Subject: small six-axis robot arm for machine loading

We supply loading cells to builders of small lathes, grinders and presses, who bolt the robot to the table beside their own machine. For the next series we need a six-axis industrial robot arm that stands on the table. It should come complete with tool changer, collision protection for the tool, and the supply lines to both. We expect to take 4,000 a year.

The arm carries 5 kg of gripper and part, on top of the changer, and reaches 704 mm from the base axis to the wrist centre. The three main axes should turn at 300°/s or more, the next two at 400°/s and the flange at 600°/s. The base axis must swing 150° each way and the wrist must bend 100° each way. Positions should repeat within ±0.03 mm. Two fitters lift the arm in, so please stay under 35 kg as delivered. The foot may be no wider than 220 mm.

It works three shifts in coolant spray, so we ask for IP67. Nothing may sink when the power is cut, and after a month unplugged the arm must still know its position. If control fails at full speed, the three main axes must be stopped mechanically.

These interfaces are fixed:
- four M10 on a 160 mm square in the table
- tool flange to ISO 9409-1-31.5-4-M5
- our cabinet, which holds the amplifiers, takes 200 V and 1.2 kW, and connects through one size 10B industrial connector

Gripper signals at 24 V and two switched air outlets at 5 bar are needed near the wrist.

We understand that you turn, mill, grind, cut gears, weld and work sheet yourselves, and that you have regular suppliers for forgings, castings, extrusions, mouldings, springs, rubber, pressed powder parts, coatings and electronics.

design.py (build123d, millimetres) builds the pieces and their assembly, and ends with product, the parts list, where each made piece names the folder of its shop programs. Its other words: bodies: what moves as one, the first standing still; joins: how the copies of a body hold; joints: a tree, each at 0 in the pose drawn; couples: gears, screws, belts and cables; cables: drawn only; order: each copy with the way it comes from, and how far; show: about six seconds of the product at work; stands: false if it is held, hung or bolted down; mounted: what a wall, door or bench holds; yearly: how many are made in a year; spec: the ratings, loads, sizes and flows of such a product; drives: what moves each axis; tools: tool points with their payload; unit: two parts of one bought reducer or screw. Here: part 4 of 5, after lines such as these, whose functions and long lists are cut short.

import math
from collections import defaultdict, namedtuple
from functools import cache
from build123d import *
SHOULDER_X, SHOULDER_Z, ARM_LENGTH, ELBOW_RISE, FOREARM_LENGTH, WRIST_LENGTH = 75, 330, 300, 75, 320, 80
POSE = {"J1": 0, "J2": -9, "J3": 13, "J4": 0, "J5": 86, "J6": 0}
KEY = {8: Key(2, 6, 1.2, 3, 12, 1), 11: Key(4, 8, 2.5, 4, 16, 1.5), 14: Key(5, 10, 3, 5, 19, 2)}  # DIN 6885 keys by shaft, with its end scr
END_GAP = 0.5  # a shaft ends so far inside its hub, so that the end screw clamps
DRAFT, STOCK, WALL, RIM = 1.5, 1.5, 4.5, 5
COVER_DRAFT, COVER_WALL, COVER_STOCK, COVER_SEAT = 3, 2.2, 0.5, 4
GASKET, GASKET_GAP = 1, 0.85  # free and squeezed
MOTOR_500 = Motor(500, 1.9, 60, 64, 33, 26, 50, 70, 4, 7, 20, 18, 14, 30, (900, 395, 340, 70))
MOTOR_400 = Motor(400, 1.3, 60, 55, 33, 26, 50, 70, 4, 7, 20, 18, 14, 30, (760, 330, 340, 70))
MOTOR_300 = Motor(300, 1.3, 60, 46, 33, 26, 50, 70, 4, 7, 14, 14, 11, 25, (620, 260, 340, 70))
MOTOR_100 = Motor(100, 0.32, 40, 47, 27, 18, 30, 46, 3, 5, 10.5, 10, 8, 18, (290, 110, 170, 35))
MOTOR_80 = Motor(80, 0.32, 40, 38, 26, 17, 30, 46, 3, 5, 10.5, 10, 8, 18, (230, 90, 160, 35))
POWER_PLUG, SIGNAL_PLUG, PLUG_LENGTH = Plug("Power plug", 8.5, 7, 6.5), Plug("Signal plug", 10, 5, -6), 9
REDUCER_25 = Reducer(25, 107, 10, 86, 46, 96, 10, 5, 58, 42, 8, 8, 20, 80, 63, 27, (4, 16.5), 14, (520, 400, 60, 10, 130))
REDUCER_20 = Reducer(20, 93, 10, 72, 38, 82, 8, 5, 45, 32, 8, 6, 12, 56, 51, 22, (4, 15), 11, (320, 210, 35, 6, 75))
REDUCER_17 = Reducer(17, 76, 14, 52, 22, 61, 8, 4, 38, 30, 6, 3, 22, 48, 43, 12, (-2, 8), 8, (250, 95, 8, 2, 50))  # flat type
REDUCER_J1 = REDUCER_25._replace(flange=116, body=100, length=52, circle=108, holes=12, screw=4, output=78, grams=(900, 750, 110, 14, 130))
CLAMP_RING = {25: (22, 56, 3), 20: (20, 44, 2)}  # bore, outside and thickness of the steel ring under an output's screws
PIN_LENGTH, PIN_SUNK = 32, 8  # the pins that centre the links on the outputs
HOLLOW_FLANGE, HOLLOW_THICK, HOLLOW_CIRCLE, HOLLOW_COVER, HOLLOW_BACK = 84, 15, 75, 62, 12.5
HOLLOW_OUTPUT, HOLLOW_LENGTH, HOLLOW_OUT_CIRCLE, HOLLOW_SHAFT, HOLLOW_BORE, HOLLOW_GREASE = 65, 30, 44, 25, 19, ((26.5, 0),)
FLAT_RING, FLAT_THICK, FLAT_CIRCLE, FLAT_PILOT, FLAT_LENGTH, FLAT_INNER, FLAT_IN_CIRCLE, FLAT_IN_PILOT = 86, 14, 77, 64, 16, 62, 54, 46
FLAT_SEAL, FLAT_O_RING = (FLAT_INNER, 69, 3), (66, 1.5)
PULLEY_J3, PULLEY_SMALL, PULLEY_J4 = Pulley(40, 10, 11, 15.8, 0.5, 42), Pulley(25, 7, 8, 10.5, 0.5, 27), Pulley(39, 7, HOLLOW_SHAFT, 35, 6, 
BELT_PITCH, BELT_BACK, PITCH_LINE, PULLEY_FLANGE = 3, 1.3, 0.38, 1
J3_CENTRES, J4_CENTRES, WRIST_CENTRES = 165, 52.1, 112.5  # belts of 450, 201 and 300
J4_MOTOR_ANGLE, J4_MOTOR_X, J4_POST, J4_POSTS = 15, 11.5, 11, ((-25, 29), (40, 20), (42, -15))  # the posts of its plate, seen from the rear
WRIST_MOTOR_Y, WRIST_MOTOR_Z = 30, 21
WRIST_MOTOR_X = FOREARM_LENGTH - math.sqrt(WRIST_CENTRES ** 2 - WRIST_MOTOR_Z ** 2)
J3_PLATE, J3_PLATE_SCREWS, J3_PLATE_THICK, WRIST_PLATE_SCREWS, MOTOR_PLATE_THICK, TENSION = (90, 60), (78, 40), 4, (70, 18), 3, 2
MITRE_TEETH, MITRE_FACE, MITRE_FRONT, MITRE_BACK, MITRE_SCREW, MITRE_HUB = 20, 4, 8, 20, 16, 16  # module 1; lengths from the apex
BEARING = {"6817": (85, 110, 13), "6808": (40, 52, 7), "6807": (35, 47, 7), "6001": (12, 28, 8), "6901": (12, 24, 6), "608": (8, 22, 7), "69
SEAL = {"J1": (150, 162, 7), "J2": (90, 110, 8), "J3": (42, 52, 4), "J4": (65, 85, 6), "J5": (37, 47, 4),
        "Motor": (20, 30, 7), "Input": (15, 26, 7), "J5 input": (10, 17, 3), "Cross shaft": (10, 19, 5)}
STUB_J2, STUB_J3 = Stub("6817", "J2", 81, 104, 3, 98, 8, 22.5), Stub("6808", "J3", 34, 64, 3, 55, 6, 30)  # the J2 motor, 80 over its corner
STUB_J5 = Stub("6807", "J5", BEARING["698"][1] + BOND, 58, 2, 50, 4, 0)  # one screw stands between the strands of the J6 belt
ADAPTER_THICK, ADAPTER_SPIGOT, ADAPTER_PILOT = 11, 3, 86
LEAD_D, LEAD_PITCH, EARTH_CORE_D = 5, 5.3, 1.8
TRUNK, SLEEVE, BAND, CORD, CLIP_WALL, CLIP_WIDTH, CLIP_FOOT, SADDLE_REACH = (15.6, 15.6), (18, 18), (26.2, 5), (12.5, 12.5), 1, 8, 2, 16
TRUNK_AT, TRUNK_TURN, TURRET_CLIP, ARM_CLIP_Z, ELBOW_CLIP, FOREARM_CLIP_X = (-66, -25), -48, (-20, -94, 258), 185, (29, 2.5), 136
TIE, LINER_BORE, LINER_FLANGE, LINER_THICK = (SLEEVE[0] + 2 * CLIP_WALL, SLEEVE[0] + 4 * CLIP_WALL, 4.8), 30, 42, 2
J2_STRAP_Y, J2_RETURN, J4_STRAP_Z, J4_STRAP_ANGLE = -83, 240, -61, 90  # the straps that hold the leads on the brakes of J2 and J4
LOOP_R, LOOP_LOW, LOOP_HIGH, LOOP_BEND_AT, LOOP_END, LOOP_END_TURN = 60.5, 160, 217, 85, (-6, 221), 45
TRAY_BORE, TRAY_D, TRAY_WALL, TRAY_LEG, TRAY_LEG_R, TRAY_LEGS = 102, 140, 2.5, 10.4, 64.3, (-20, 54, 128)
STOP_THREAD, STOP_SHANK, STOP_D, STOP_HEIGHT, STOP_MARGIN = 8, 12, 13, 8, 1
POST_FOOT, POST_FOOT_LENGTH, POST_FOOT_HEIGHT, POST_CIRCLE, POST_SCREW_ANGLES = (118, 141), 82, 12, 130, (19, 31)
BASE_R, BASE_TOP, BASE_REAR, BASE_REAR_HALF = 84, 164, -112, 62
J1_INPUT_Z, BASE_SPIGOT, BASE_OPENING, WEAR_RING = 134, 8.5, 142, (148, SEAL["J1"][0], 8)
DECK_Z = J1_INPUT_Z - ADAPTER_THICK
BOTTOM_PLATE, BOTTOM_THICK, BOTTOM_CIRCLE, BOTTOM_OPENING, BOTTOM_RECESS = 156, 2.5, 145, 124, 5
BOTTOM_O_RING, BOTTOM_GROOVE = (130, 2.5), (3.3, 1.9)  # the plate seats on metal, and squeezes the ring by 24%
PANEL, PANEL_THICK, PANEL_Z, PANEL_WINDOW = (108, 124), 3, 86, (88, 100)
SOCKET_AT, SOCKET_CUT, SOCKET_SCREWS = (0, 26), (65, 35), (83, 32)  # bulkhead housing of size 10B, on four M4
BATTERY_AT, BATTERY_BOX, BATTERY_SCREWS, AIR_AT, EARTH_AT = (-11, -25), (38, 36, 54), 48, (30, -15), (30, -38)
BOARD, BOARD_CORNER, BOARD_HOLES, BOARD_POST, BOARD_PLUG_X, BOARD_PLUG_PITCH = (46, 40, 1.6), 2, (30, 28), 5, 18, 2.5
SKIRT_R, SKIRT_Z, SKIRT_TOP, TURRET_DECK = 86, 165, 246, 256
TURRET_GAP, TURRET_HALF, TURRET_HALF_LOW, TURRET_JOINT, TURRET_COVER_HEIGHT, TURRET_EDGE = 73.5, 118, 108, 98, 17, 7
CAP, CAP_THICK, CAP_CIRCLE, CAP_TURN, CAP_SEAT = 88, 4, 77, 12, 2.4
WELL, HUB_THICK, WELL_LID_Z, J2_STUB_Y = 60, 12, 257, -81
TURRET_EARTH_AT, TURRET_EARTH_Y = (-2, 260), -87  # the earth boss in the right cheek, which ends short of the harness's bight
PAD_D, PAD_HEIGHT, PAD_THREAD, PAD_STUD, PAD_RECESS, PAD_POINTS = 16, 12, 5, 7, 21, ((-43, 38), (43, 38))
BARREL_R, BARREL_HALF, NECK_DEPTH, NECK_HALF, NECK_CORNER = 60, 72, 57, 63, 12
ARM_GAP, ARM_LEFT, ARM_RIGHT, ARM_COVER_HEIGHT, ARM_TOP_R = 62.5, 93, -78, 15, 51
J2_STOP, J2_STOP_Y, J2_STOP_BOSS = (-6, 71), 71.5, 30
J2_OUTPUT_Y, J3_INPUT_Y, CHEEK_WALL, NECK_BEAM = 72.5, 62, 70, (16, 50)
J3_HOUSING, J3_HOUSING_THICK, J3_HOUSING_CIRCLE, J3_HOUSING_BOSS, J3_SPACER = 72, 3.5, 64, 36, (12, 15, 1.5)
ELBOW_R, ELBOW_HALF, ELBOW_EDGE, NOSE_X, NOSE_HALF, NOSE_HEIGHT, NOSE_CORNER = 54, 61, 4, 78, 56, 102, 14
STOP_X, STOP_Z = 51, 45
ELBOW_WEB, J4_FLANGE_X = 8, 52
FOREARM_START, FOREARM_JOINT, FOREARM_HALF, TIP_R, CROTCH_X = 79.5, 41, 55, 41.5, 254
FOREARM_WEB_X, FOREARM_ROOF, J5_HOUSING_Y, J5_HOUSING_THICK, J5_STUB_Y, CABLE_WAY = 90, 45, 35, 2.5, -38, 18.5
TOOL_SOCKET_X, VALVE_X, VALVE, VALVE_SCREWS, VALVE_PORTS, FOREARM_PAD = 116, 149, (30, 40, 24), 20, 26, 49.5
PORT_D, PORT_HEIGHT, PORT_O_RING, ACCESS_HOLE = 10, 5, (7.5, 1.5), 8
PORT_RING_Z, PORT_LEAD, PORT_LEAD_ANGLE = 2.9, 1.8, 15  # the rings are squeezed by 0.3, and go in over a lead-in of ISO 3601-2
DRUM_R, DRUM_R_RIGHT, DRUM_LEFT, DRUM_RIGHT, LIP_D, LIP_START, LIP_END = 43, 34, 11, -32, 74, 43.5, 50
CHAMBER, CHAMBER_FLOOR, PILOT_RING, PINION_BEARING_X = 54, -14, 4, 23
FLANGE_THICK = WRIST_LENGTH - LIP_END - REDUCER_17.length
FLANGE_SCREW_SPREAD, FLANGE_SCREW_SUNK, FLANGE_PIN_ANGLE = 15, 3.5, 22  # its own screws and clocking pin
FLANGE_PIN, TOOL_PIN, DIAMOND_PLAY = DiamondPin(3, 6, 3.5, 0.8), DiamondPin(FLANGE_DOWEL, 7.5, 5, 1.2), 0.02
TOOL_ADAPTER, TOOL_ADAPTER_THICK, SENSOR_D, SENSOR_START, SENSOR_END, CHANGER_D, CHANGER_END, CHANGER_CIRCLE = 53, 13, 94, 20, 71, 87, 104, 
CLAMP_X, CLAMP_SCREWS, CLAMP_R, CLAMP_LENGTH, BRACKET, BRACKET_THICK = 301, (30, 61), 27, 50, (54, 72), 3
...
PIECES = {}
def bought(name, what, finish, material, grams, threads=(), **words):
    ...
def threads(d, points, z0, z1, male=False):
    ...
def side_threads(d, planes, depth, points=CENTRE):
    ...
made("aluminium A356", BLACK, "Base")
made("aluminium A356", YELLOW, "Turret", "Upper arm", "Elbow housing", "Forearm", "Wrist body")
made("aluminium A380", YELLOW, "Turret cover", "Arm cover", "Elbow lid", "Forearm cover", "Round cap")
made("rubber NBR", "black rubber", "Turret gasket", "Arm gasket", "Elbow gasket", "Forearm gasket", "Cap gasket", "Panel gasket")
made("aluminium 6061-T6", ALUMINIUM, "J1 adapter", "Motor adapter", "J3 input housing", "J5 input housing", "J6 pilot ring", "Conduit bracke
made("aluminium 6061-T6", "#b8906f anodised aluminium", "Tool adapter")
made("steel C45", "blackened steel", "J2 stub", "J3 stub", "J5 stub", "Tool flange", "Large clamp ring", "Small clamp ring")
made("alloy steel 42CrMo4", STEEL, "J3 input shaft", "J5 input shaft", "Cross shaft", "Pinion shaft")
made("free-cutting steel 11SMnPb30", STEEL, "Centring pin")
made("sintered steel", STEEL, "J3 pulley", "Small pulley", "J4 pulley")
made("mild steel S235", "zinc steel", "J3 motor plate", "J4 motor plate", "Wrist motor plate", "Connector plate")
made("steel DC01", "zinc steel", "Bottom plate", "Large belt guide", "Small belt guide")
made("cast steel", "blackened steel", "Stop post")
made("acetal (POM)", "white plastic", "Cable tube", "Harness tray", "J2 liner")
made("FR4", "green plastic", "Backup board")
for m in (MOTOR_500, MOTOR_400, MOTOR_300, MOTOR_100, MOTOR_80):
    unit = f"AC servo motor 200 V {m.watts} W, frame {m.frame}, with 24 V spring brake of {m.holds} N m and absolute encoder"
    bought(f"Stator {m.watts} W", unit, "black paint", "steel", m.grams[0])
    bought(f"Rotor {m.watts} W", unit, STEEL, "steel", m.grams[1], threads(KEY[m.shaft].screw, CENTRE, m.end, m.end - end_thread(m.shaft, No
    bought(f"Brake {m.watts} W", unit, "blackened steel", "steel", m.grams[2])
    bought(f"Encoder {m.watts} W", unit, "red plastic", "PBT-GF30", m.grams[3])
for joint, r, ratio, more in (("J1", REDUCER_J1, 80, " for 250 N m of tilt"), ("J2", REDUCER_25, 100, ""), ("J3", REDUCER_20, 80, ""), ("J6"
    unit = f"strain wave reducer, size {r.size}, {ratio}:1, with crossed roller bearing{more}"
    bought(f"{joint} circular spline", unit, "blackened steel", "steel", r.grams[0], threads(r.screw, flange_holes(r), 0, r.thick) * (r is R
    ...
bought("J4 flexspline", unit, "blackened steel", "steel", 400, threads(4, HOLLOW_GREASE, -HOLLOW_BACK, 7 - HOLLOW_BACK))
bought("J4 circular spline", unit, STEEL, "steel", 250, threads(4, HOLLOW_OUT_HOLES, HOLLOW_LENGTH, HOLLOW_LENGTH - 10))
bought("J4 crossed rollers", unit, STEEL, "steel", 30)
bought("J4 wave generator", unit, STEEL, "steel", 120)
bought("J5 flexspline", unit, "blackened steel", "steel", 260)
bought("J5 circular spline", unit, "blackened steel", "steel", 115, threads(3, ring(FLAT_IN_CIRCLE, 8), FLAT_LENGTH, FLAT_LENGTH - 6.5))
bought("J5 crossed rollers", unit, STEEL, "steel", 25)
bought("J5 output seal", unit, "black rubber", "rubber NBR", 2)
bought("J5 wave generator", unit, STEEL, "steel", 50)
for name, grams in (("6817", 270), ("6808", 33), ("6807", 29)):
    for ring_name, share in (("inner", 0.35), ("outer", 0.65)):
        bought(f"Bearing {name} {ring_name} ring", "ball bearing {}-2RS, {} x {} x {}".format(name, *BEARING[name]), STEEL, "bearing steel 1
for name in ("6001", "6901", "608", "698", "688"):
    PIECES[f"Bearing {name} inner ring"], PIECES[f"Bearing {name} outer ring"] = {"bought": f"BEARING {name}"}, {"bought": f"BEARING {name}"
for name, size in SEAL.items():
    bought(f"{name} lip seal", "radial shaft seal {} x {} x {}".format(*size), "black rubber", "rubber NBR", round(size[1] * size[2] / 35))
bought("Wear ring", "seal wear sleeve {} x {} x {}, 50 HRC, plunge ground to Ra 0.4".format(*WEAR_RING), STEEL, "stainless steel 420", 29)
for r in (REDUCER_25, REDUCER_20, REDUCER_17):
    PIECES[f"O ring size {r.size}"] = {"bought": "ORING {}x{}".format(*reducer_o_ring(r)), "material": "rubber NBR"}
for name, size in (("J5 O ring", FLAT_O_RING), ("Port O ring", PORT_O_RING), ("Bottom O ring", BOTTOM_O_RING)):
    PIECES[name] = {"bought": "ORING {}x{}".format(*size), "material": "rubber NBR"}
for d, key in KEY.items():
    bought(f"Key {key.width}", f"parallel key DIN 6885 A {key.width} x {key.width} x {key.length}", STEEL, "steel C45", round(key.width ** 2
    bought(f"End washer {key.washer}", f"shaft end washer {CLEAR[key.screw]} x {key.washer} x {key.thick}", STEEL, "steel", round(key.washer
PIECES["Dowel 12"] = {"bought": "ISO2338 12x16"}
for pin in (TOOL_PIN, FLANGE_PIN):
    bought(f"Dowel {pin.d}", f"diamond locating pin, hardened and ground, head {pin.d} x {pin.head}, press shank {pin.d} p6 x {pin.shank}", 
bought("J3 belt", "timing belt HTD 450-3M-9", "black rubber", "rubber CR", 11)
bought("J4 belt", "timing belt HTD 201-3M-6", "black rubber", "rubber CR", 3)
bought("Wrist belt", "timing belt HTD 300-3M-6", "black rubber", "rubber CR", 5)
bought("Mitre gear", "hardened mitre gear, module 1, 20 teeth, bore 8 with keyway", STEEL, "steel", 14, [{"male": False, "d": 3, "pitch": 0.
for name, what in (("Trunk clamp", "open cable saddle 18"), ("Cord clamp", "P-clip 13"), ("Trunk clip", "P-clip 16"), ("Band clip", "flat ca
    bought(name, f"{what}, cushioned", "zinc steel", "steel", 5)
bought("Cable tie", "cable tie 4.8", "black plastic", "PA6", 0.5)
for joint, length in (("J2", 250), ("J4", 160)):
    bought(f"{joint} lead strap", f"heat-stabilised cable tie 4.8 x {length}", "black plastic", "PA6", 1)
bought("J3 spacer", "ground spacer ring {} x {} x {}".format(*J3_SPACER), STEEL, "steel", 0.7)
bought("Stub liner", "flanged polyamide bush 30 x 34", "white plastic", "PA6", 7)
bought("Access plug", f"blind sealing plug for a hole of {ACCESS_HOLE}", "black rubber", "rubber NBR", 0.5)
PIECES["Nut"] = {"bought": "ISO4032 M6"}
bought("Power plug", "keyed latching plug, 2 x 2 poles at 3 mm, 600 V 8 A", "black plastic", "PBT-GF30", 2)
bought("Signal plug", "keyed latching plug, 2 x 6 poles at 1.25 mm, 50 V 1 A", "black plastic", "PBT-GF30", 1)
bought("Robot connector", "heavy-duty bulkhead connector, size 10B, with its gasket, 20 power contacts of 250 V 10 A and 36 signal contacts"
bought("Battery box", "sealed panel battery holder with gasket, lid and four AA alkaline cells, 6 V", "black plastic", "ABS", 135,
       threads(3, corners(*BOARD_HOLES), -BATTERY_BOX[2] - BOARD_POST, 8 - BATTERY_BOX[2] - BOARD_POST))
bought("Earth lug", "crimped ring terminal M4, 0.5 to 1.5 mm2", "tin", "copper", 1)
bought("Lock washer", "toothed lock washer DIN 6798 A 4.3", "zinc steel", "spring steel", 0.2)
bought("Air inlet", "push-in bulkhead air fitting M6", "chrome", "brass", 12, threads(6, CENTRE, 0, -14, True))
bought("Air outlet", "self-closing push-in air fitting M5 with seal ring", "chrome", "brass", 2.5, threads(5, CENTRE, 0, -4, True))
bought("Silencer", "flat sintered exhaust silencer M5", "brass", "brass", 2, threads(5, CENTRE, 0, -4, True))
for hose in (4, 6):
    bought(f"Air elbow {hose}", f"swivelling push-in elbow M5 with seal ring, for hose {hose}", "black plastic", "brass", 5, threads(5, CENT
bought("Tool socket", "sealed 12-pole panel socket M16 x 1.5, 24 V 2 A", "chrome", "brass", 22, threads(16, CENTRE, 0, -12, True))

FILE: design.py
bought("Valve block", "manifold with two solenoid valves 24 V 1 W", "grey plastic", "aluminium", 90, threads(3, VALVE_HOLES, 0, -7) + threads(5, VALVE_OUTLETS + CENTRE, PORT_HEIGHT, 0))
bought("Stop buffer", "urethane-sleeved stop bolt M8, class 12.9", "black rubber", "steel", 9, threads(STOP_THREAD, CENTRE, 0, -STOP_SHANK, True))
bought("Stop pad", f"polyamide stop pad {PAD_D} x {PAD_HEIGHT}, on a steel stud M5", "black plastic", "steel", 5, threads(PAD_THREAD, CENTRE, 0, -PAD_STUD, True))
for name, mark in MARKS.items():
    bought(f"{name} mark", f"self-adhesive engraved index strip {mark.length} x {MARK_WIDTH}, {name.lower()}", "black paint", "aluminium", 0.1)
bought("Collision sensor", "pneumatic collision and overload protector, size 81", "#a98a6b paint", "aluminium", 720,
       threads(5, ring(CHANGER_CIRCLE, 6), SENSOR_END, SENSOR_END - 12) + side_threads(5, SENSOR_AIR, 5))
bought("Sensor plug", "angled sensor plug M12", "black plastic", "PA6", 15)
bought("Tool changer", "pneumatic tool changer, robot side, size 20", "#b8906f paint", "aluminium", 480, side_threads(5, CHANGER_AIR, 5) + side_threads(3, [MODULE_FACE], 7, MODULE_SCREWS))
bought("Module cover", "cover for the tool changer's module face", "black plastic", "PA6", 2)
bought("Conduit clamp", "conduit support NW 36 with strain relief", "black plastic", "PA6", 85)
bought("Conduit end", "corrugated conduit NW 36, forearm end", "black plastic", "PA6", 45)
bought("Conduit riser", "corrugated conduit NW 36, table end", "black plastic", "PA6", 85)
bought("Table gland", "table flange for conduit NW 36", "black plastic", "PA6", 10)

# ---------------------------------------------------------------- where each copy goes, in the order of assembly

BASE = Rot(0, 0, -90)
TURRET = BASE * Rot(0, 0, POSE["J1"])
ARM = TURRET * Pos(SHOULDER_X, 0, SHOULDER_Z) * Rot(0, POSE["J2"], 0)
ELBOW = ARM * Pos(0, 0, ARM_LENGTH) * Rot(0, POSE["J3"], 0)
FOREARM = ELBOW * Pos(0, 0, ELBOW_RISE) * Rot(POSE["J4"], 0, 0)
WRIST = FOREARM * Pos(FOREARM_LENGTH, 0, 0) * Rot(0, POSE["J5"], 0)
FLANGE = WRIST * Pos(WRIST_LENGTH, 0, 0) * Rot(POSE["J6"], 0, 0)

PLACES, BODIES, JOINS, COUPLES, MOTORS, PLUGS = defaultdict(list), defaultdict(list), [], [], {}, {}
benches = [[]]


def on(link, plane):
    return link * plane.location


def up(place, z):
    return place * Pos(0, 0, z)


def down(place, z):
    """At z, and facing the other way."""
    return place * under(z).location


def toward(place, way=(0, 0, 1)):
    return [round(v, 6) for v in (place * Pos(*way)).position - place.position]


def fit(name, body, *places):
    """Names the next copies of a piece, and gives them to a body."""
    copies = [f"{name}-{len(PLACES[name]) + k + 1}" for k in range(len(places))]
    PLACES[name] += places
    BODIES[body] += copies
    return copies


def put(copies, place=None, travel=60, way=(0, 0, 1), **words):
    """A step of the order: the copies come in from that way of the place."""
    benches[-1].append({"put": copies, **({"from": toward(place, way), "travel": travel} if place is not None and benches[-1] else {}), **words})
    return copies


def start_group():
    benches.append([])


def end_group(name):
    steps_aside = benches.pop()
    benches[-1].append({"group": name, "steps": steps_aside})
    return ["@" + name]


def join(a, b, how):
    JOINS.append([a[0], b[0], how])


def screws(body, place, points, d, length, kind="Screw", travel=0):
    """Their heads bear on the place's plane. Cap screws are of class 12.9, button heads 10.9; on aluminium they get the torque of 8.8. All go in with sealing threadlocker."""
    name = f"{kind} M{d}x{length}"
    PIECES[name] = {"bought": {"Screw": "ISO4762", "Button screw": "ISO7380", "Set screw": "ISO4026"}[kind] + f" M{d}x{length}", "finish": "blackened steel"}
    return put(fit(name, body, *(place * Pos(*p) for p in points)), place, travel or length + 12)


def bearing(name, place, outer_body, inner_body, way=1):
    """Its outer ring, bonded with retaining compound since warm aluminium would let a press go, and its inner ring."""
    rings = fit(f"Bearing {name} outer ring", outer_body, place), fit(f"Bearing {name} inner ring", inner_body, place)
    put(rings[0] + rings[1], place, 45, (0, 0, way))
    return rings


def key_in(shaft, body, place, d):
    join(put(fit(f"Key {KEY[d].width}", body, place), place, 8, (1, 0, 0)), shaft, "press")


def end_screw(body, face, d, washer=None, travel=10):
    """Washer and central screw on a hub's face."""
    key = KEY[d]
    put(fit(washer or f"End washer {key.washer}", body, face), face, travel)
    screws(body, up(face, key.thick), CENTRE, key.screw, 2 * key.screw + 2, "Button screw")


def pulley_on(shaft, body, shoulder, p):
    key_in(shaft, body, up(shoulder, key_z(p.bore, pulley_length(p) - END_GAP, 1)), p.bore)
    return put(fit("J3 pulley" if p is PULLEY_J3 else "Small pulley", body, shoulder), shoulder, 20)


def guide_on(body, shoulder, p):
    """A driven pulley gets its guide last, so that the belt slips on and off."""
    end_screw(body, up(shoulder, pulley_length(p)), p.bore, "Large belt guide" if p is PULLEY_J3 else "Small belt guide")


def generator_key(shaft, body, place, d, face, way=1):
    """The key of a wave generator whose outer face lies at z = face of its reducer."""
    key_in(shaft, body, up(place, key_z(d, face - way * END_GAP, way)), d)


def generator_on(joint, body, place, d, face, way=1):
    put(fit(f"{joint} wave generator", body, place), place, 25, (0, 0, way))
    end_screw(body, (up if way > 0 else down)(place, face), d)


def motor(joint, m, body, place):
    parts = [fit(f"{part} {m.watts} W", f"{joint} motor" if part == "Rotor" else body, place)[0] for part in ("Stator", "Rotor", "Brake", "Encoder")]
    MOTORS[joint], PLUGS[joint] = (parts[:2], body, place), on(place, socket_face(m))
    return put(parts, place, 50, (0, 0, -1))[1:2]


def cup_reducer(joint, r, body, place, out_body, out_place, travel=60):
    parts = [copy for part in ("circular spline", "crossed rollers") for copy in fit(f"{joint} {part}", body, place)]
    return put(parts + fit(f"{joint} output seal", body, up(place, output_seal(r)[1])) + fit(f"{joint} flexspline", out_body, out_place), place, abs(travel), (0, 0, math.copysign(1, travel)))


def o_ring(r, body, place, way=1):
    put(fit(f"O ring size {r.size}", body, up(place, 0.4 * reducer_o_ring(r)[1])), place, 30, (0, 0, way))


def motor_adapter(name, body, place):
    adapter, seat = put(fit(name, body, place), place, 30, (0, 0, -1)), down(place, ADAPTER_SEAL_Z + SEAL["Motor"][2])
    join(put(fit("Motor lip seal", body, seat), seat, 20), adapter, "press")


def belt_motor(joint, m, body, place, plate_name, p, turn):
    """A motor with its plate and pulley, built on the bench."""
    start_group()
    put(fit(plate_name, body, place))
    place = place * Rot(0, 0, turn)
    rotor = motor(joint, m, body, place)
    screws(body, down(place, -m.flange), motor_holes(m), m.screw, 12 if m.screw == 4 else 8)
    wheel = pulley_on(rotor, f"{joint} motor", up(place, m.shoulder), p)
    guide_on(f"{joint} motor", up(place, m.shoulder), p)
    return end_group(f"{joint} motor set"), wheel


def belt(joint, name, body, edge, motor_wheel, wheel, shaft_joint):
    """edge: on the driven pulley's axis, where its teeth begin."""
    x, y, _ = (edge.inverse() * MOTORS[joint][2]).position
    copy = put(fit(name, body, up(edge, 0.5) * Rot(0, 0, math.degrees(math.atan2(y, x)))), in_place="threaded")
    COUPLES.append({"follows": f"{joint} motor", "drive": shaft_joint, "between": motor_wheel + wheel, "belt": copy[0]})


def diamond_pin(pin, owner, place):
    """The place's x points away from the pilot."""
    join(put(fit(f"Dowel {pin.d}", "flange", place), place, 20), owner, "press")


def centring_pin(r, body, place, hub):
    """It is fast in a link's hub, and slides in the reducer's output."""
    name, how = ("Centring pin", "glue") if r.size == REDUCER_25.size else (f"Dowel {r.centre}", "press")
    join(put(fit(name, body, up(place, r.length - PIN_SUNK)), place, 30), hub, how)


def output_screws(r, body, place, thick, length):
    """The clamp ring and the screws that hold a link on a reducer's output."""
    pin, large = up(place, r.length - PIN_SUNK), r.size == REDUCER_25.size
    put(fit("Large clamp ring" if large else "Small clamp ring", body, up(place, r.length + thick)), place, 80)
    screws(body, up(place, r.length + thick + CLAMP_RING[r.size][2]), output_holes(r), r.out_screw, length)
    if large:
        screws(body, up(pin, PIN_LENGTH), CENTRE, 6, 8, "Set screw")  # grease plug


def stop_buffers(body, *faces):
    for face in faces:
        put(fit("Stop buffer", body, face), face, 45)


def support_bearing(stub, mouth, housing, body, stub_body):
    """Bearing and seal, in the seat under the mouth."""
    outer, inner = bearing(stub.bearing, up(mouth, -support_depth(stub)), body, stub_body)
    join(outer, housing, "glue")
    join(put(fit(f"{stub.seal} lip seal", body, up(mouth, -SEAL[stub.seal][2])), mouth, 20), housing, "press")
    return inner


def stub_in(stub, body, face, inner, length, group=None):
    put(group or fit(f"{stub.seal} stub", body, face), face)
    join(inner, [f"{stub.seal} stub-1"], "press")
    screws(body, up(face, stub.thick), stub_holes(stub), 3, length)


def seal_spindle(seal, place, z, housing, shaft, body, rings):
    """Closes a wrist shaft's housing with its lip seal and the bearing beside the pulley."""
    join(put(fit(f"{seal} lip seal", "forearm", up(place, z)), place, 30), housing, "press")
    for outer, inner in (*rings, bearing("698", up(place, PULLEY_BEARING_Y), "forearm", body)):
        join(outer, housing, "glue")
        join(inner, shaft, "press")


def holder(name, body, face, screw_x, way_out=None):
    """A saddle or clip of the harness, on its one screw."""
    copy = put(fit(name, body, face), path=way_out or [toward(face, (0, 0, 60))])
    screws(body, up(face, CLIP_FOOT), ((screw_x, 0),), 4, 8)
    return copy


def earth_on(body, seat, length):
    """A ring lug on a screw of its own, over a toothed washer that bites into bare metal."""
    put(fit("Lock washer", body, up(seat, -TOOTHED_WASHER[2])), seat, 20)
    put(fit("Earth lug", body, seat), seat, 20)
    screws(body, up(seat, LUG_THICK), CENTRE, 4, length)


def plug_in(plug, body, mouth, owner):
    join(put(fit(plug.name, body, mouth), mouth, 25), owner, "press")


def close(body, face, gasket, lid, points, d, seat, length, kind="Screw"):
    """A lid over its gasket, which is drawn at its free thickness."""
    put(fit(gasket, body, up(face, (GASKET_GAP - GASKET) / 2)), face, 30)
    put(fit(lid, body, up(face, GASKET_GAP)) if isinstance(lid, str) else lid, face, 30 if isinstance(lid, str) else 90)
    screws(body, up(face, GASKET_GAP + seat), points, d, length, kind)


# J1
base = put(fit("Base", "base", BASE))
J1, J1_OUT, SADDLE = on(BASE, top(J1_INPUT_Z)), on(TURRET, top(J1_INPUT_Z)), on(BASE, top(DECK_Z + STOCK, *TRUNK_AT)) * Rot(0, 0, TRUNK_TURN)
join(put(fit("Wear ring", "base", up(BASE, BASE_TOP)), BASE), base, "glue")  # the retaining compound also seals its milled seat
saddle = holder("Trunk clamp", "base", SADDLE, SADDLE_REACH, [toward(BASE, (0, 0, 1)), toward(BASE, (-80, 0, 0))])
start_group()
motor_adapter("J1 adapter", "base", J1)
clocked = J1 * Rot(0, 0, -90)
rotor = motor("J1", MOTOR_400, "base", up(clocked, MOTOR_FACE))
screws("base", down(J1, MOTOR_FACE - MOTOR_400.flange), motor_holes(MOTOR_400), 4, 16)
generator_key(rotor, "J1 motor", clocked, REDUCER_J1.shaft, REDUCER_J1.cam[1])
generator_on("J1", "J1 motor", clocked, REDUCER_J1.shaft, REDUCER_J1.cam[1])
o_ring(REDUCER_J1, "base", J1)
cup_reducer("J1", REDUCER_J1, "base", J1, "turret", J1_OUT)
put(end_group("J1 drive"), J1, 200)
screws("base", up(J1, REDUCER_J1.thick), flange_holes(REDUCER_J1), REDUCER_J1.screw, 30)
put(fit("Stop post", "base", BASE), BASE)
screws("base", up(BASE, DECK_Z + POST_FOOT_HEIGHT), POST_SCREWS, 6, 25, travel=70)
put(fit("Harness tray", "base", BASE), BASE, 90)
screws("base", up(BASE, DECK_Z + TRAY_WALL), TRAY_SCREWS, 3, 10, travel=60)
start_group()
turret = put(fit("Turret", "turret", TURRET))
centring_pin(REDUCER_J1, "turret", J1_OUT, turret)  # it leads the turret onto the output
seat = on(TURRET, under(SKIRT_Z + SEAL["J1"][2]))
join(put(fit("J1 lip seal", "turret", seat), seat, 20), turret, "press")
put(fit("Stop pad", "turret", *(on(TURRET, PAD_SEAT) * Pos(*p) for p in PAD_POINTS)), on(TURRET, PAD_SEAT), 20)
UPPER_SADDLE = on(TURRET, right(LOOP_END[0], -LOOP_R, LOOP_END[1])) * Rot(0, 0, LOOP_END_TURN)
upper_saddle = holder("Trunk clamp", "turret", UPPER_SADDLE, SADDLE_REACH, [toward(TURRET, (0, -2, 0)), toward(TURRET, (0, 0, -80))])
put(end_group("turret"), TURRET)
output_screws(REDUCER_J1, "turret", J1_OUT, HUB_THICK, 25)
stop_buffers("base", on(BASE, J1_STOP))  # through the right cheek
close("turret", on(TURRET, top(WELL_LID_Z)), "Cap gasket", "Round cap", CAP_SCREWS, 3, CAP_SEAT, 10, "Button screw")

# J2
J2, J2_OUT = on(ARM, left(J2_INPUT_Y)), on(TURRET, left(J2_INPUT_Y, *SHOULDER))
clocked = J2 * Rot(0, 0, 180)
start_group()
cup_reducer("J2", REDUCER_25, "upper arm", J2, "turret", J2_OUT)
put(fit("J2 wave generator", "J2 motor", clocked), J2, 30, (0, 0, -1))
o_ring(REDUCER_25, "upper arm", J2, -1)
motor_adapter("Motor adapter", "upper arm", J2)
drive = end_group("J2 reducer")
start_group()
arm = put(fit("Upper arm", "upper arm", ARM))
put(drive, J2, 170, (0, 0, -1))
screws("upper arm", down(J2, -ADAPTER_THICK), flange_holes(REDUCER_25), 5, 30)
inner_ring = support_bearing(STUB_J2, on(ARM, right(-BARREL_HALF)), arm, "upper arm", "turret")
put(end_group("upper arm"), TURRET, 160)
stub_in(STUB_J2, "turret", on(TURRET, right(J2_STUB_Y, *SHOULDER)), inner_ring, 10)
start_group()
generator_key(motor("J2", MOTOR_500, "upper arm", up(clocked, MOTOR_FACE)), "J2 motor", clocked, REDUCER_25.shaft, REDUCER_25.cam[1])
put(end_group("J2 motor"), J2, 160, (0, 0, -1))  # through the stub
screws("upper arm", down(J2, MOTOR_FACE - MOTOR_500.flange), motor_holes(MOTOR_500), 4, 16)
end_screw("J2 motor", up(clocked, REDUCER_25.cam[1]), REDUCER_25.shaft, travel=100)  # through the centring hole
centring_pin(REDUCER_25, "turret", J2_OUT, turret)
output_screws(REDUCER_25, "turret", J2_OUT, HUB_THICK, 25)
seat = on(TURRET, right(J2_STUB_Y - STUB_J2.thick, *SHOULDER)) * Rot(0, 0, 235)  # the slit lies where the band never comes
join(put(fit("J2 liner", "turret", seat), seat, 70), ["J2 stub-1"], "snap")
stop_buffers("upper arm", on(ARM, left(J2_STOP_Y, *J2_STOP)), on(ARM, right(-J2_STOP_Y, *J2_STOP)))
close("turret", on(TURRET, left(CAP_FLOOR, *SHOULDER)), "Cap gasket", "Round cap", CAP_SCREWS, 3, CAP_SEAT, 10, "Button screw")

# J3
J3, J3_OUT, J3_SHAFT = on(ARM, right(J3_INPUT_Y, 0, ARM_LENGTH)), on(ELBOW, right(J3_INPUT_Y)), on(ARM, left(0, 0, ARM_LENGTH))
start_group()
elbow = put(fit("Elbow housing", "elbow", ELBOW))
centring_pin(REDUCER_20, "elbow", J3_OUT, elbow)  # into the bare casting, with an anvil under its hub
cup_reducer("J3", REDUCER_20, "upper arm", J3, "elbow", J3_OUT, -60)
output_screws(REDUCER_20, "elbow", J3_OUT, ELBOW_WEB, 20)
o_ring(REDUCER_20, "upper arm", J3, -1)
inner_ring = support_bearing(STUB_J3, on(ELBOW, right(-ELBOW_HALF)), elbow, "elbow", "upper arm")
put(end_group("elbow"), ARM, 130)
start_group()
shaft = put(fit("J3 input shaft", "J3 input", J3_SHAFT))
rings = bearing("6901", up(J3_SHAFT, J3_BEARING_Y), "upper arm", "J3 input", -1)
spindle = end_group("J3 spindle")
start_group()
housing = put(fit("J3 input housing", "upper arm", J3_SHAFT))
put(spindle, J3_SHAFT)
join(put(fit("Input lip seal", "upper arm", up(J3_SHAFT, J3_COLLAR_Y[0] + 2)), J3_SHAFT, 40), housing, "press")
for outer, inner in (rings, bearing("6001", up(J3_SHAFT, J3_COLLAR_Y[1]), "upper arm", "J3 input")):  # the bond cures under 30 N of preload, which takes up their play
    join(outer, housing, "glue")
    join(inner, shaft, "press")
put(fit("J3 spacer", "J3 input", up(J3_SHAFT, J3_BEARING_Y - J3_SPACER[2])), J3, 20)
generator_key(shaft, "J3 input", J3, REDUCER_20.shaft, REDUCER_20.cam[1])
generator_on("J3", "J3 input", J3, REDUCER_20.shaft, REDUCER_20.cam[1])
screws("upper arm", on(J3_SHAFT, J3_HOUSING_FACE), J3_GREASE, 4, 5, "Set screw")  # grease plug
wheel = pulley_on(shaft, "J3 input", up(J3_SHAFT, J3_PULLEY_Y), PULLEY_J3)
put(end_group("J3 input"), J3_SHAFT)
screws("upper arm", up(J3_SHAFT, CHEEK_WALL + J3_HOUSING_THICK), J3_HOUSING_SCREWS, 3, 8)
screws("upper arm", up(J3_SHAFT, CHEEK_WALL), flange_holes(REDUCER_20), 5, 16)
stub_in(STUB_J3, "upper arm", on(ARM, right(-CHEEK_WALL, 0, ARM_LENGTH)), inner_ring, 8)
seat = on(ARM, right(-CHEEK_WALL - STUB_J3.thick, 0, ARM_LENGTH))
join(put(fit("Stub liner", "upper arm", seat), seat, 40), ["J3 stub-1"], "press")
stop_buffers("elbow", on(ELBOW, left(ELBOW_HALF, STOP_X, STOP_Z)), on(ELBOW, right(-ELBOW_HALF, STOP_X, STOP_Z)))
seat = on(ARM, left(CHEEK_WALL, 0, J3_MOTOR_Z))
motor_set, motor_wheel = belt_motor("J3", MOTOR_300, "upper arm", seat, "J3 motor plate", PULLEY_J3, 0)
put(motor_set, seat, 130)
screws("upper arm", up(seat, J3_PLATE_THICK), corners(*J3_PLATE_SCREWS), 4, 10)
belt("J3", "J3 belt", "upper arm", up(J3_SHAFT, J3_PULLEY_Y + PULLEY_J3.hub_length + PULLEY_FLANGE), motor_wheel, wheel, "J3 input")
guide_on("J3 input", up(J3_SHAFT, J3_PULLEY_Y), PULLEY_J3)

# J4
J4, J4_OUT = on(ELBOW, front(J4_FLANGE_X, 0, ELBOW_RISE)), on(FOREARM, front(J4_FLANGE_X))
seat = up(J4, J4_MOTOR_X - J4_FLANGE_X) * Rot(0, 0, -J4_MOTOR_ANGLE) * Pos(0, -J4_CENTRES)
motor_set, motor_wheel = belt_motor("J4", MOTOR_100, "elbow", seat, "J4 motor plate", PULLEY_SMALL, 90)
put(motor_set, path=[toward(ELBOW, (0, 0, 42)), toward(on(ELBOW, LID_FACE), (0, 0, 120))])
J4_PLATE_BACK = on(ELBOW, J4_POST_FACE.offset(MOTOR_PLATE_THICK))
screws("elbow", J4_PLATE_BACK, J4_POSTS, 4, 10, travel=100)
start_group()
put(fit("J4 flexspline", "elbow", J4) + fit("J4 crossed rollers", "elbow", J4) + fit("J4 circular spline", "forearm", J4_OUT) + fit("J4 wave generator", "J4 input", J4))
hub = down(J4, J4_BELT_X - J4_FLANGE_X + pulley_length(PULLEY_J4))
wheel = put(fit("J4 pulley", "J4 input", hub), hub, 30)
for plane in SET_SCREW_PLANES:
    screws("J4 input", hub * plane.location, CENTRE, 3, 5, "Set screw")
put(fit("Cable tube", "forearm", down(J4_OUT, HOLLOW_LENGTH)), J4, 80)
screws("elbow", down(J4, -HOLLOW_BACK), HOLLOW_GREASE, 4, 5, "Set screw")  # grease plug
put(end_group("J4 reducer"), J4, 90)
screws("elbow", up(J4, HOLLOW_THICK), HOLLOW_HOLES, 4, 25)
join(put(fit("J4 lip seal", "elbow", up(J4, NOSE_X - J4_FLANGE_X - SEAL["J4"][2])), J4, 20), elbow, "press")
belt("J4", "J4 belt", "elbow", up(J4, J4_BELT_X - J4_FLANGE_X), motor_wheel, wheel, "J4 input")  # it passes between the plate and the tube
forearm = put(fit("Forearm", "forearm", FOREARM), J4)
screws("forearm", on(FOREARM, front(FOREARM_WEB_X)), HOLLOW_OUT_HOLES, 4, 16, travel=CROTCH_X - FOREARM_WEB_X + 20)
crotch = on(FOREARM, front(CROTCH_X))
for plug in put(fit("Access plug", "forearm", *(crotch * Pos(*p) for p in HOLLOW_OUT_HOLES)), crotch, 20):
    join([plug], forearm, "press")
pad, roof = on(FOREARM, top(FOREARM_PAD, VALVE_X)), on(FOREARM, top(FOREARM_ROOF, VALVE_X))
start_group()
put(fit("Valve block", "forearm", roof))
put(fit("Port O ring", "forearm", *(roof * Pos(*p, PORT_RING_Z) for p in VALVE_OUTLETS + CENTRE)), roof, 10)  # greased
put(end_group("valves"), path=[toward(FOREARM, (0, 0, -PORT_HEIGHT - 2)), toward(FOREARM, (0, 80, 0))])
screws("forearm", pad, VALVE_HOLES, 3, 10, "Button screw")
put(fit("Air outlet", "forearm", *(roof * Pos(*p, PORT_HEIGHT) for p in VALVE_OUTLETS)), pad, 20)
put(fit("Silencer", "forearm", up(roof, PORT_HEIGHT)), pad, 20)

tool_socket = put(fit("Tool socket", "forearm", on(FOREARM, top(FOREARM_PAD, TOOL_SOCKET_X))), pad, 20)

# The wrist, on the bench: mitre pinion, J6 and the J5 reducer
J5, J5_OUT, CROSS, TOOL_AXIS, TOOL = on(FOREARM, left(DRUM_LEFT, FOREARM_LENGTH)), on(WRIST, left(DRUM_LEFT)), on(WRIST, right(0)), on(WRIST, front(0)), on(FLANGE, front(0))
J6, J5_SHAFT = up(TOOL_AXIS, LIP_END), up(J5, -DRUM_LEFT)
GEAR_SCREW = front(4 + KEY[8].width - KEY[8].sunk + 4, 0, MITRE_SCREW)
start_group()
shaft, wrist_rings = put(fit("Pinion shaft", "J6 input", TOOL_AXIS)), []
for z, way in ((PINION_BEARING_X, -1), (LIP_END - PILOT_RING / 2 - BEARING["688"][2], 1)):
    wrist_rings.append((*bearing("688", up(TOOL_AXIS, z), "wrist", "J6 input", way), shaft))
key_in(shaft, "J6 input", up(TOOL_AXIS, MITRE_SCREW), 8)
generator_key(shaft, "J6 input", J6, REDUCER_17.shaft, REDUCER_17.cam[1])
spindle = end_group("pinion shaft")
start_group()  # both pins are pressed into the bare flange, on an anvil
flange = put(fit("Tool flange", "flange", TOOL))
diamond_pin(FLANGE_PIN, flange, down(TOOL * Pos(*FLANGE_PIN_AT[0]) * Rot(0, 0, FLANGE_PIN_ANGLE), -FLANGE_THICK))
diamond_pin(TOOL_PIN, flange, TOOL * Pos(*TOOL_DOWEL[0]))
pinned_flange = end_group("tool flange")
start_group()
wrist = put(fit("Wrist body", "wrist", WRIST))
pinion = put(fit("Mitre gear", "J6 input", TOOL_AXIS), J5_OUT, 40)
put(spindle, TOOL_AXIS)
for outer, inner, carrier in wrist_rings:
    join(outer, wrist, "glue")
    join(inner, carrier, "press")
screws("J6 input", on(TOOL_AXIS, GEAR_SCREW), CENTRE, 3, 4, "Set screw")
put(fit("J6 pilot ring", "wrist", up(J6, -PILOT_RING / 2)), J6, 30)
generator_on("J6", "J6 input", J6, REDUCER_17.shaft, REDUCER_17.cam[1])
o_ring(REDUCER_17, "wrist", J6)
cup_reducer("J6", REDUCER_17, "wrist", J6, "flange", up(TOOL, LIP_END - WRIST_LENGTH))
screws("wrist", up(J6, REDUCER_17.thick), flange_holes(REDUCER_17), 4, 20)
put(pinned_flange, TOOL, 20)
screws("flange", up(TOOL, -FLANGE_SCREW_SUNK), output_holes(REDUCER_17), 3, 10)
for cut, sunk in zip(WRIST_CUTS[-2:], (2, -1)):
    screws("wrist", on(WRIST, cut.plane.offset(-sunk)), cut.points, 5, 6, "Set screw")
put(fit("J5 O ring", "wrist", up(J5_OUT, 0.4 * FLAT_O_RING[1])), J5, 30)
put(fit("J5 flexspline", "wrist", J5_OUT) + fit("J5 crossed rollers", "wrist", J5_OUT) + fit("J5 output seal", "wrist", up(J5_OUT, FLAT_THICK - FLAT_SEAL[2]))
    + fit("J5 circular spline", "forearm", J5), J5, 40)
screws("wrist", up(J5_OUT, FLAT_THICK - 3.5), ring(FLAT_CIRCLE, 8, 22.5), 3, 16)
inner_ring = support_bearing(STUB_J5, on(WRIST, right(DRUM_RIGHT)), wrist, "wrist", "forearm")
put(end_group("wrist"), FOREARM, 120, (1, 0, 0))

# The cross shaft is built into the J5 stub on the bench, with its gear, and goes in from the right
STUB_AXIS = on(FOREARM, right(0, FOREARM_LENGTH))
start_group()
cross_shaft = put(fit("Cross shaft", "cross shaft", CROSS))
rings = [bearing("608", up(CROSS, MITRE_BACK), "forearm", "cross shaft", -1)]
key_in(cross_shaft, "cross shaft", up(CROSS, MITRE_SCREW), 8)
cross_gear = put(fit("Mitre gear", "cross shaft", CROSS), CROSS, 30, (0, 0, -1))
screws("cross shaft", on(CROSS, GEAR_SCREW), CENTRE, 3, 4, "Set screw")
spindle = end_group("cross shaft")
start_group()
housing = put(fit("J5 stub", "forearm", up(STUB_AXIS, -J5_STUB_Y)))
put(spindle, CROSS, way=(0, 0, -1))
seal_spindle("Cross shaft", STUB_AXIS, CROSS_COLLAR_Y + 1, housing, cross_shaft, "cross shaft", rings)
cross_wheel = pulley_on(cross_shaft, "cross shaft", up(CROSS, WRIST_PULLEY_Y), PULLEY_SMALL)
stub_in(STUB_J5, "forearm", up(STUB_AXIS, -J5_STUB_Y), inner_ring, 6, end_group("J5 stub set"))

# The belt drives of J5 and J6
start_group()
shaft = put(fit("J5 input shaft", "J5 input", J5_SHAFT))
rings = [bearing("688", up(J5_SHAFT, J5_BEARING_Y), "forearm", "J5 input", -1)]
spindle = end_group("J5 spindle")
start_group()
housing = put(fit("J5 input housing", "forearm", J5_SHAFT))
put(spindle, J5_SHAFT)
seal_spindle("J5 input", J5_SHAFT, J5_COLLAR_Y + 0.5, housing, shaft, "J5 input", rings)
generator_key(shaft, "J5 input", J5, 8, FLAT_CAM[0], -1)
generator_on("J5", "J5 input", J5, 8, FLAT_CAM[0], -1)
wheel = pulley_on(shaft, "J5 input", up(J5_SHAFT, WRIST_PULLEY_Y), PULLEY_SMALL)
put(end_group("J5 input"), J5_SHAFT)
screws("forearm", up(J5_SHAFT, J5_HOUSING_Y + J5_HOUSING_THICK), ring(FLAT_IN_CIRCLE, 8), 3, 16)
for joint, side, sign, driven, shaft_joint in (("J5", left, 1, wheel, "J5 input"), ("J6", right, -1, cross_wheel, "cross shaft")):
    seat = on(FOREARM, side(sign * WRIST_MOTOR_Y, WRIST_MOTOR_X, sign * WRIST_MOTOR_Z))
    motor_set, motor_wheel = belt_motor(joint, MOTOR_80, "forearm", seat, "Wrist motor plate", PULLEY_SMALL, 180)
    put(motor_set, seat, 110)
    screws("forearm", up(seat, MOTOR_PLATE_THICK), corners(*WRIST_PLATE_SCREWS), 3, 8)
    shoulder = on(FOREARM, side(sign * WRIST_PULLEY_Y, FOREARM_LENGTH))
    belt(joint, "Wrist belt", "forearm", up(shoulder, PULLEY_SMALL.hub_length + PULLEY_FLANGE), motor_wheel, driven, shaft_joint)
    guide_on(shaft_joint, shoulder, PULLEY_SMALL)

# The harness comes in one tested piece. It is drawn in from the base, one plug after the other, and then held on both sides of J1 to J4.
ROUND_J2, ROUND_J4 = on(ARM, right(0)), MOTORS["J4"][2]
for name, body, place, owner in (("Cable tie", "base", SADDLE * Pos(CLIP_WALL, 0, CLIP_FOOT), saddle), ("Cable tie", "turret", UPPER_SADDLE * Pos(CLIP_WALL, 0, CLIP_FOOT), upper_saddle),
                                 ("J2 lead strap", "upper arm", up(ROUND_J2, -J2_STRAP_Y - TIE[2]), ["Brake 500 W-1"]), ("J4 lead strap", "elbow", up(ROUND_J4, J4_STRAP_Z), ["Brake 100 W-1"])):
    join(put(fit(name, body, place), in_place="tied"), owner, "tie")
holder("Trunk clip", "turret", on(TURRET, right(TURRET_CLIP[1], *TURRET_CLIP[::2])), -clip_reach(TRUNK))
TURRET_EARTH = up(on(TURRET, right(TURRET_EARTH_Y, *TURRET_EARTH_AT)), TOOTHED_WASHER[2]) * Rot(0, 0, 180)
earth_on("turret", TURRET_EARTH, 8)
holder("Band clip", "upper arm", on(ARM, right(ARM_RIGHT, 0, ARM_CLIP_Z)), -clip_reach(BAND))
holder("Cord clamp", "elbow", J4_PLATE_BACK * Pos(*ELBOW_CLIP) * Rot(0, 0, 180), -clip_reach(CORD))
holder("Cord clamp", "forearm", on(FOREARM, CLIP_RIB) * Rot(0, 0, -90), -clip_reach(CORD))
for joint, (parts, body, _) in MOTORS.items():
    for plug in (POWER_PLUG, SIGNAL_PLUG):
        plug_in(plug, body, PLUGS[joint] * Pos(plug.at, 0), [parts[0].replace("Stator", "Encoder")] if joint in ("J2", "J3") else parts)
TOOL_MOUTH = on(FOREARM, under(FOREARM_PAD - 12, TOOL_SOCKET_X))
plug_in(SIGNAL_PLUG, "forearm", TOOL_MOUTH, tool_socket)

# The connector plate and the covers. Their screws get 2 N m (M4) or 1 N m (M3), which squeezes the gaskets by 15%.
PANEL_FACE = on(BASE, rear(BASE_REAR, 0, PANEL_Z))
PANEL_OUTSIDE = up(PANEL_FACE, GASKET_GAP + PANEL_THICK)
BOARD_FACE = down(PANEL_OUTSIDE * Pos(*BATTERY_AT), -BATTERY_BOX[2] - BOARD_POST)
start_group()
put(fit("Connector plate", "base", up(PANEL_FACE, GASKET_GAP)))
for name, spot in (("Robot connector", SOCKET_AT), ("Battery box", BATTERY_AT), ("Air inlet", AIR_AT)):
    put(fit(name, "base", PANEL_OUTSIDE * Pos(*spot)), PANEL_FACE, 70)
screws("base", up(PANEL_OUTSIDE, 4), SOCKET_POINTS, 4, 8)
screws("base", up(PANEL_OUTSIDE, 4), BATTERY_POINTS, 3, 8)
EARTH = down(PANEL_OUTSIDE * Pos(*EARTH_AT), -PANEL_THICK - TOOTHED_WASHER[2]) * Rot(0, 0, 200)
earth_on("base", EARTH, 5)
put(fit("Nut", "base", down(PANEL_OUTSIDE * Pos(*AIR_AT), -PANEL_THICK)), EARTH, 20)
put(fit("Backup board", "base", BOARD_FACE), BOARD_FACE, 20)
screws("base", up(BOARD_FACE, BOARD[2]), corners(*BOARD_HOLES), 3, 8, "Button screw")
close("base", PANEL_FACE, "Panel gasket", end_group("connector plate"), PANEL_SCREWS, 4, PANEL_THICK, 12)
face = on(BASE, under(BOTTOM_RECESS))
put(fit("Bottom O ring", "base", up(face, -BOTTOM_GROOVE[1] / 2)), face, 30)
put(fit("Bottom plate", "base", face), face, 30)
screws("base", up(face, BOTTOM_THICK), BOTTOM_SCREWS, 4, 10, "Button screw")
for body, face, gasket, lid, spec in (
        ("turret", on(TURRET, right(-TURRET_JOINT)), "Turret gasket", "Turret cover", TURRET_COVER),
        ("upper arm", on(ARM * Rot(0, 0, 180), right(-ARM_LEFT)), "Arm gasket", "Arm cover", ARM_COVER),
        ("upper arm", on(ARM, right(ARM_RIGHT)), "Arm gasket", "Arm cover", ARM_COVER),
        ("elbow", on(ELBOW, LID_FACE), "Elbow gasket", "Elbow lid", ELBOW_LID),
        ("forearm", on(FOREARM, left(FOREARM_JOINT)), "Forearm gasket", "Forearm cover", FOREARM_COVER),
        ("forearm", on(FOREARM, right(-FOREARM_JOINT)), "Forearm gasket", "Forearm cover", FOREARM_COVER)):
    close(body, face, gasket, lid, spec.screws, spec.screw, COVER_SEAT, 2 * spec.screw + 4)
screws("forearm", on(FOREARM, right(-FOREARM_HALF)), CLAMP_POINTS, 4, 6, "Set screw")  # they plug the bracket threads that the right cover doesn't use

# The zero marks are stuck on while the arm stands in the maker's mastering fixture
ON_TOP = Rot(DRAFT, 0, 0) * Rot(0, -90, 0)
J4_MARK_Z, ASIDE = NOSE_HEIGHT / 2 + rise(J4_MARK_Y, DRAFT), MARK_WIDTH / 2 + 1
for name, body, owner, place in (
        ("Base", "base", base, up(BASE, BASE_TOP - ASIDE) * Rot(0, 0, -85)), ("Skirt", "turret", turret, up(TURRET, SKIRT_Z + ASIDE) * Rot(0, 0, -85)),
        ("Shoulder", "turret", turret, on(TURRET, left(SHOULDER_MARK_Y, *SHOULDER)) * Rot(0, 0, -6)), ("Barrel", "upper arm", arm, on(ARM, left(BARREL_HALF - ASIDE)) * Rot(0, 0, -6)),
        ("Arm", "upper arm", arm, on(ARM, right(-ARM_GAP - ASIDE, 0, ARM_LENGTH)) * Rot(0, 0, 90)), ("Flat", "elbow", elbow, ELBOW * Pos(0, -ELBOW_HALF, ARM_TOP_R + ASIDE) * Rot(0, 0, -90)),
        ("Flat", "elbow", elbow, ELBOW * Pos(NOSE_X - ASIDE, J4_MARK_Y, ELBOW_RISE + J4_MARK_Z) * ON_TOP), ("Flat", "forearm", forearm, FOREARM * Pos(FOREARM_WEB_X + 1, J4_MARK_Y, J4_MARK_Z) * ON_TOP),
        ("Fork", "forearm", forearm, on(FOREARM, left(FORK_MARK_Y, FOREARM_LENGTH))), ("Lip", "wrist", wrist, up(TOOL_AXIS, LIP_START + ASIDE)),
        ("Ring", "wrist", ["J6 circular spline-1"], up(J6, REDUCER_17.thick + ASIDE) * Rot(0, 0, -90))):
    join(put(fit(f"{name} mark", body, place), place, 10, (1, 0, 0)), owner, "glue")

# Tool stack and conduit
start_group()
diamond_pin(TOOL_PIN, put(fit("Tool adapter", "flange", TOOL)), TOOL * Pos(*TOOL_DOWEL[0], TOOL_ADAPTER_THICK))
put(end_group("tool adapter"), TOOL, 30)
sensor = put(fit("Collision sensor", "flange", TOOL), TOOL, 30)
screws("flange", up(TOOL, 23), TOOL_SCREWS, 5, 30)
put(fit("Tool changer", "flange", TOOL), TOOL, 30)
screws("flange", up(TOOL, CHANGER_END - 12), ring(CHANGER_CIRCLE, 6), 5, 30)
for name, ports in (("Air elbow 6", SENSOR_AIR), ("Air elbow 4", CHANGER_AIR)):
    for port in ports:
        put(fit(name, "flange", on(TOOL, port)), on(TOOL, port), 20)
face = on(TOOL, MODULE_FACE)
put(fit("Module cover", "flange", face), face, 20)
screws("flange", up(face, MODULE[2]), MODULE_SCREWS, 3, 8, "Button screw")
join(put(fit("Sensor plug", "flange", TOOL), TOOL, 20, (1, 0, 0)), sensor, "press")  # held by its M12 coupling nut
face = on(FOREARM, left(FOREARM_HALF, CLAMP_X))
put(fit("Conduit bracket", "forearm", face), face, 20)
clamp = put(fit("Conduit clamp", "forearm", FOREARM), face, 20)
screws("forearm", up(face, BRACKET_THICK + 5), corners(*CLAMP_SCREWS), 4, 16)
join(put(fit("Conduit end", "forearm", FOREARM), FOREARM, 55, (-1, 0, 0)), clamp, "snap")
gland = put(fit("Table gland", "base", BASE * Pos(*RISER_AT)), BASE, 20)
join(put(fit("Conduit riser", "base", BASE), BASE, 20), gland, "snap")

# ---------------------------------------------------------------- cables
# Rails, all from the cabinet through the robot connector:
#   motor power  200 V three-phase from six amplifiers; limited to 5, 5.5, 3.5, 1.7, 1.9 and 1.5 A for J1 to J6, on 0.5 and 0.3 mm2 cores
#   brakes       24 V, 1.9 A in all, from the amplifier's brake output
#   encoders     5 V, 0.6 A, and one serial pair each; 6 V, 0.1 mA of backup from the battery box through the backup board
#   tool         24 V, 0.7 A, fused in the cabinet; six inputs and two outputs at the tool socket, and two more outputs for the valves
# Each motor's lead forks at its end: winding and earth go to the power plug, brake and encoder to the signal plug.
# The motors earth the links that hold them. The turret holds none, so a 0.75 mm2 core from the connector's earth contact runs to it in the J1 loop
# Between its clips the harness has no jacket: each lead is a hank of loose, greased, fine-stranded cores, which slide and bend as a joint turns.
# Round J1 the leads lie in a spiral sleeve of polyamide, which is tied to a saddle at each end.
# The valves take air at 5 bar from the inlet by a 4 mm tube, and vent through the silencer; their outlets stay shut until a gripper's hose is pushed in.
# The conduit brings the sensor's lead and air, and the changer's lock and unlock air, from the cell's valves under the table.
# The cabinet's two-channel stop circuit cuts motor power and the 24 V of the brakes, which then close.

LEAD_BEND, TRUNK_BEND, WIND_R = 16, 22, 35.7
# Each lead's place in the round trunk, and in the flat band that it spreads into at J2
LEADS = {"J2": ((0, 0), -3), "J3": (polar(1, 0), 3), "tool": (polar(1, 60), 2), "J6": (polar(1, 120), 1), "J5": (polar(1, 180), 0), "air": (polar(1, 240), -1), "J4": (polar(1, 300), -2)}
EARTH_SPOT = polar(1.3, 150)  # the turret's earth core lies in the groove between two leads
# The four that go on through J4, and their places in the cord
CORD_BEND, WRIST_LEADS = 20, dict(zip(("air", "J5", "J6", "tool"), corners(LEAD_PITCH, LEAD_PITCH)))


def route(body, link, points, radius=LEAD_BEND, side=(1, 0, 0), offset=(0, 0)):
    """A run on one body along the points, bent by radius at each corner; offset places a lead within its bundle."""
    points, side = [Vector(p) for p in points], Vector(side)
    ways = [(b - a).normalized() for a, b in zip(points, points[1:])]
    stations = [(points[0], ways[0], side)]
    for corner, before, after in zip(points[1:], ways, ways[1:]):
        angle = before.get_angle(after)
        stations.append((corner - before * rise(radius, angle / 2), before, side))
        side = side.rotate(Axis((0, 0, 0), before.cross(after)), angle)
        stations.append((corner + after * rise(radius, angle / 2), after, side))
    stations.append((points[-1], ways[-1], side))
    stations = [s for s, later in zip(stations, stations[1:]) if (later[0] - s[0]).length > 1.5] + stations[-1:]
    return [station(body, link, p + (side * offset[0] + way.cross(side) * offset[1]) * LEAD_PITCH, way) for p, way, side in stations]


def station(body, link, point, way):
    return [body, [round(v, 2) for v in (link * Pos(*point)).position], toward(link, tuple(way))]


def plug_end(joint, plug=POWER_PLUG):
    return [station(MOTORS[joint][1], PLUGS[joint], (plug.at, 0, PLUG_LENGTH), (0, 0, -1))]


def round_about(body, link, r, angle, z, climb, offset=(0, 0), inward=0.0):
    """A station on a cylinder about the link's z. The run heads counter-clockwise at a climb of 0, along z at 90, and clockwise at 180."""
    place = link * Rot(0, 0, angle) * Pos(r, 0, z) * Rot(climb, 0, 0) * Rot(0, 0, inward)
    return station(body, place, (offset[0] * LEAD_PITCH, 0, -offset[1] * LEAD_PITCH), (0, 1, 0))


def j1_loop(spot=(0, 0)):
    """From saddle to saddle: up through the tray's notch, along its floor, over a bend that rolls at half the turret's speed, and back at the height of its shelf."""
    r, angle, bend = math.hypot(*TRUNK_AT), math.degrees(math.atan2(*TRUNK_AT[::-1])), (LOOP_HIGH - LOOP_LOW) / 2
    way = [round_about("base", BASE, r, angle, DECK_Z + STOCK + z, 90, spot) for z in (0, CLIP_WIDTH)] + [round_about("base", BASE, r - 5, angle - 5, TRAY_FLOOR + 1, 130, spot, 20)]
    way += [round_about("base", BASE, LOOP_R, LOOP_BEND_AT + turn, LOOP_LOW, 180, spot) for turn in (90, 60, 30)]
    for turn in (0, 45, 90, 135):
        down_by, ahead = polar(bend, turn)
        way.append(round_about("base", BASE, LOOP_R, LOOP_BEND_AT - math.degrees(ahead / LOOP_R), LOOP_LOW + bend - down_by, 180 - turn, spot))
    way += [round_about("turret", TURRET, LOOP_R, LOOP_BEND_AT + turn, LOOP_HIGH, 0, spot) for turn in (0, 30, 60)]
    return way + route("turret", TURRET, [(-LOOP_R, LOOP_END[0] - y, LOOP_END[1]) for y in (0, CLIP_WIDTH)], side=(-1, 0, 0), offset=spot)


def to_shoulder(spot=(0, 0)):
    """From the turret's saddle to its clip, and on in a bight in the right cheek, which winds round the J2 encoder as the arm leans back."""
    x, y, z = TURRET_CLIP[0], TURRET_CLIP[1] - CLIP_WALL - TRUNK[1] / 2, LOOP_END[1]
    return route("turret", TURRET, [(-LOOP_R, LOOP_END[0] - CLIP_WIDTH - 2, z), (-LOOP_R, -25, z), (x, y, z + 4), (x, y, 313), (50, y, 246), (SHOULDER_X + WIND_R, y, 303), (SHOULDER_X + WIND_R, y, 318)],
                 TRUNK_BEND, (-1, 0, 0), spot)


def to_turret(spot):
    """From the robot connector to the turret's saddle."""
    z = PANEL_Z + SOCKET_AT[1] - 12
    return route("base", BASE, [(BASE_REAR + 10, TRUNK_AT[1] + 3, z + 3), (*TRUNK_AT, z), (*TRUNK_AT, DECK_Z)], TRUNK_BEND, (0, *polar(1, 110)), spot)[:-1] + j1_loop(spot)
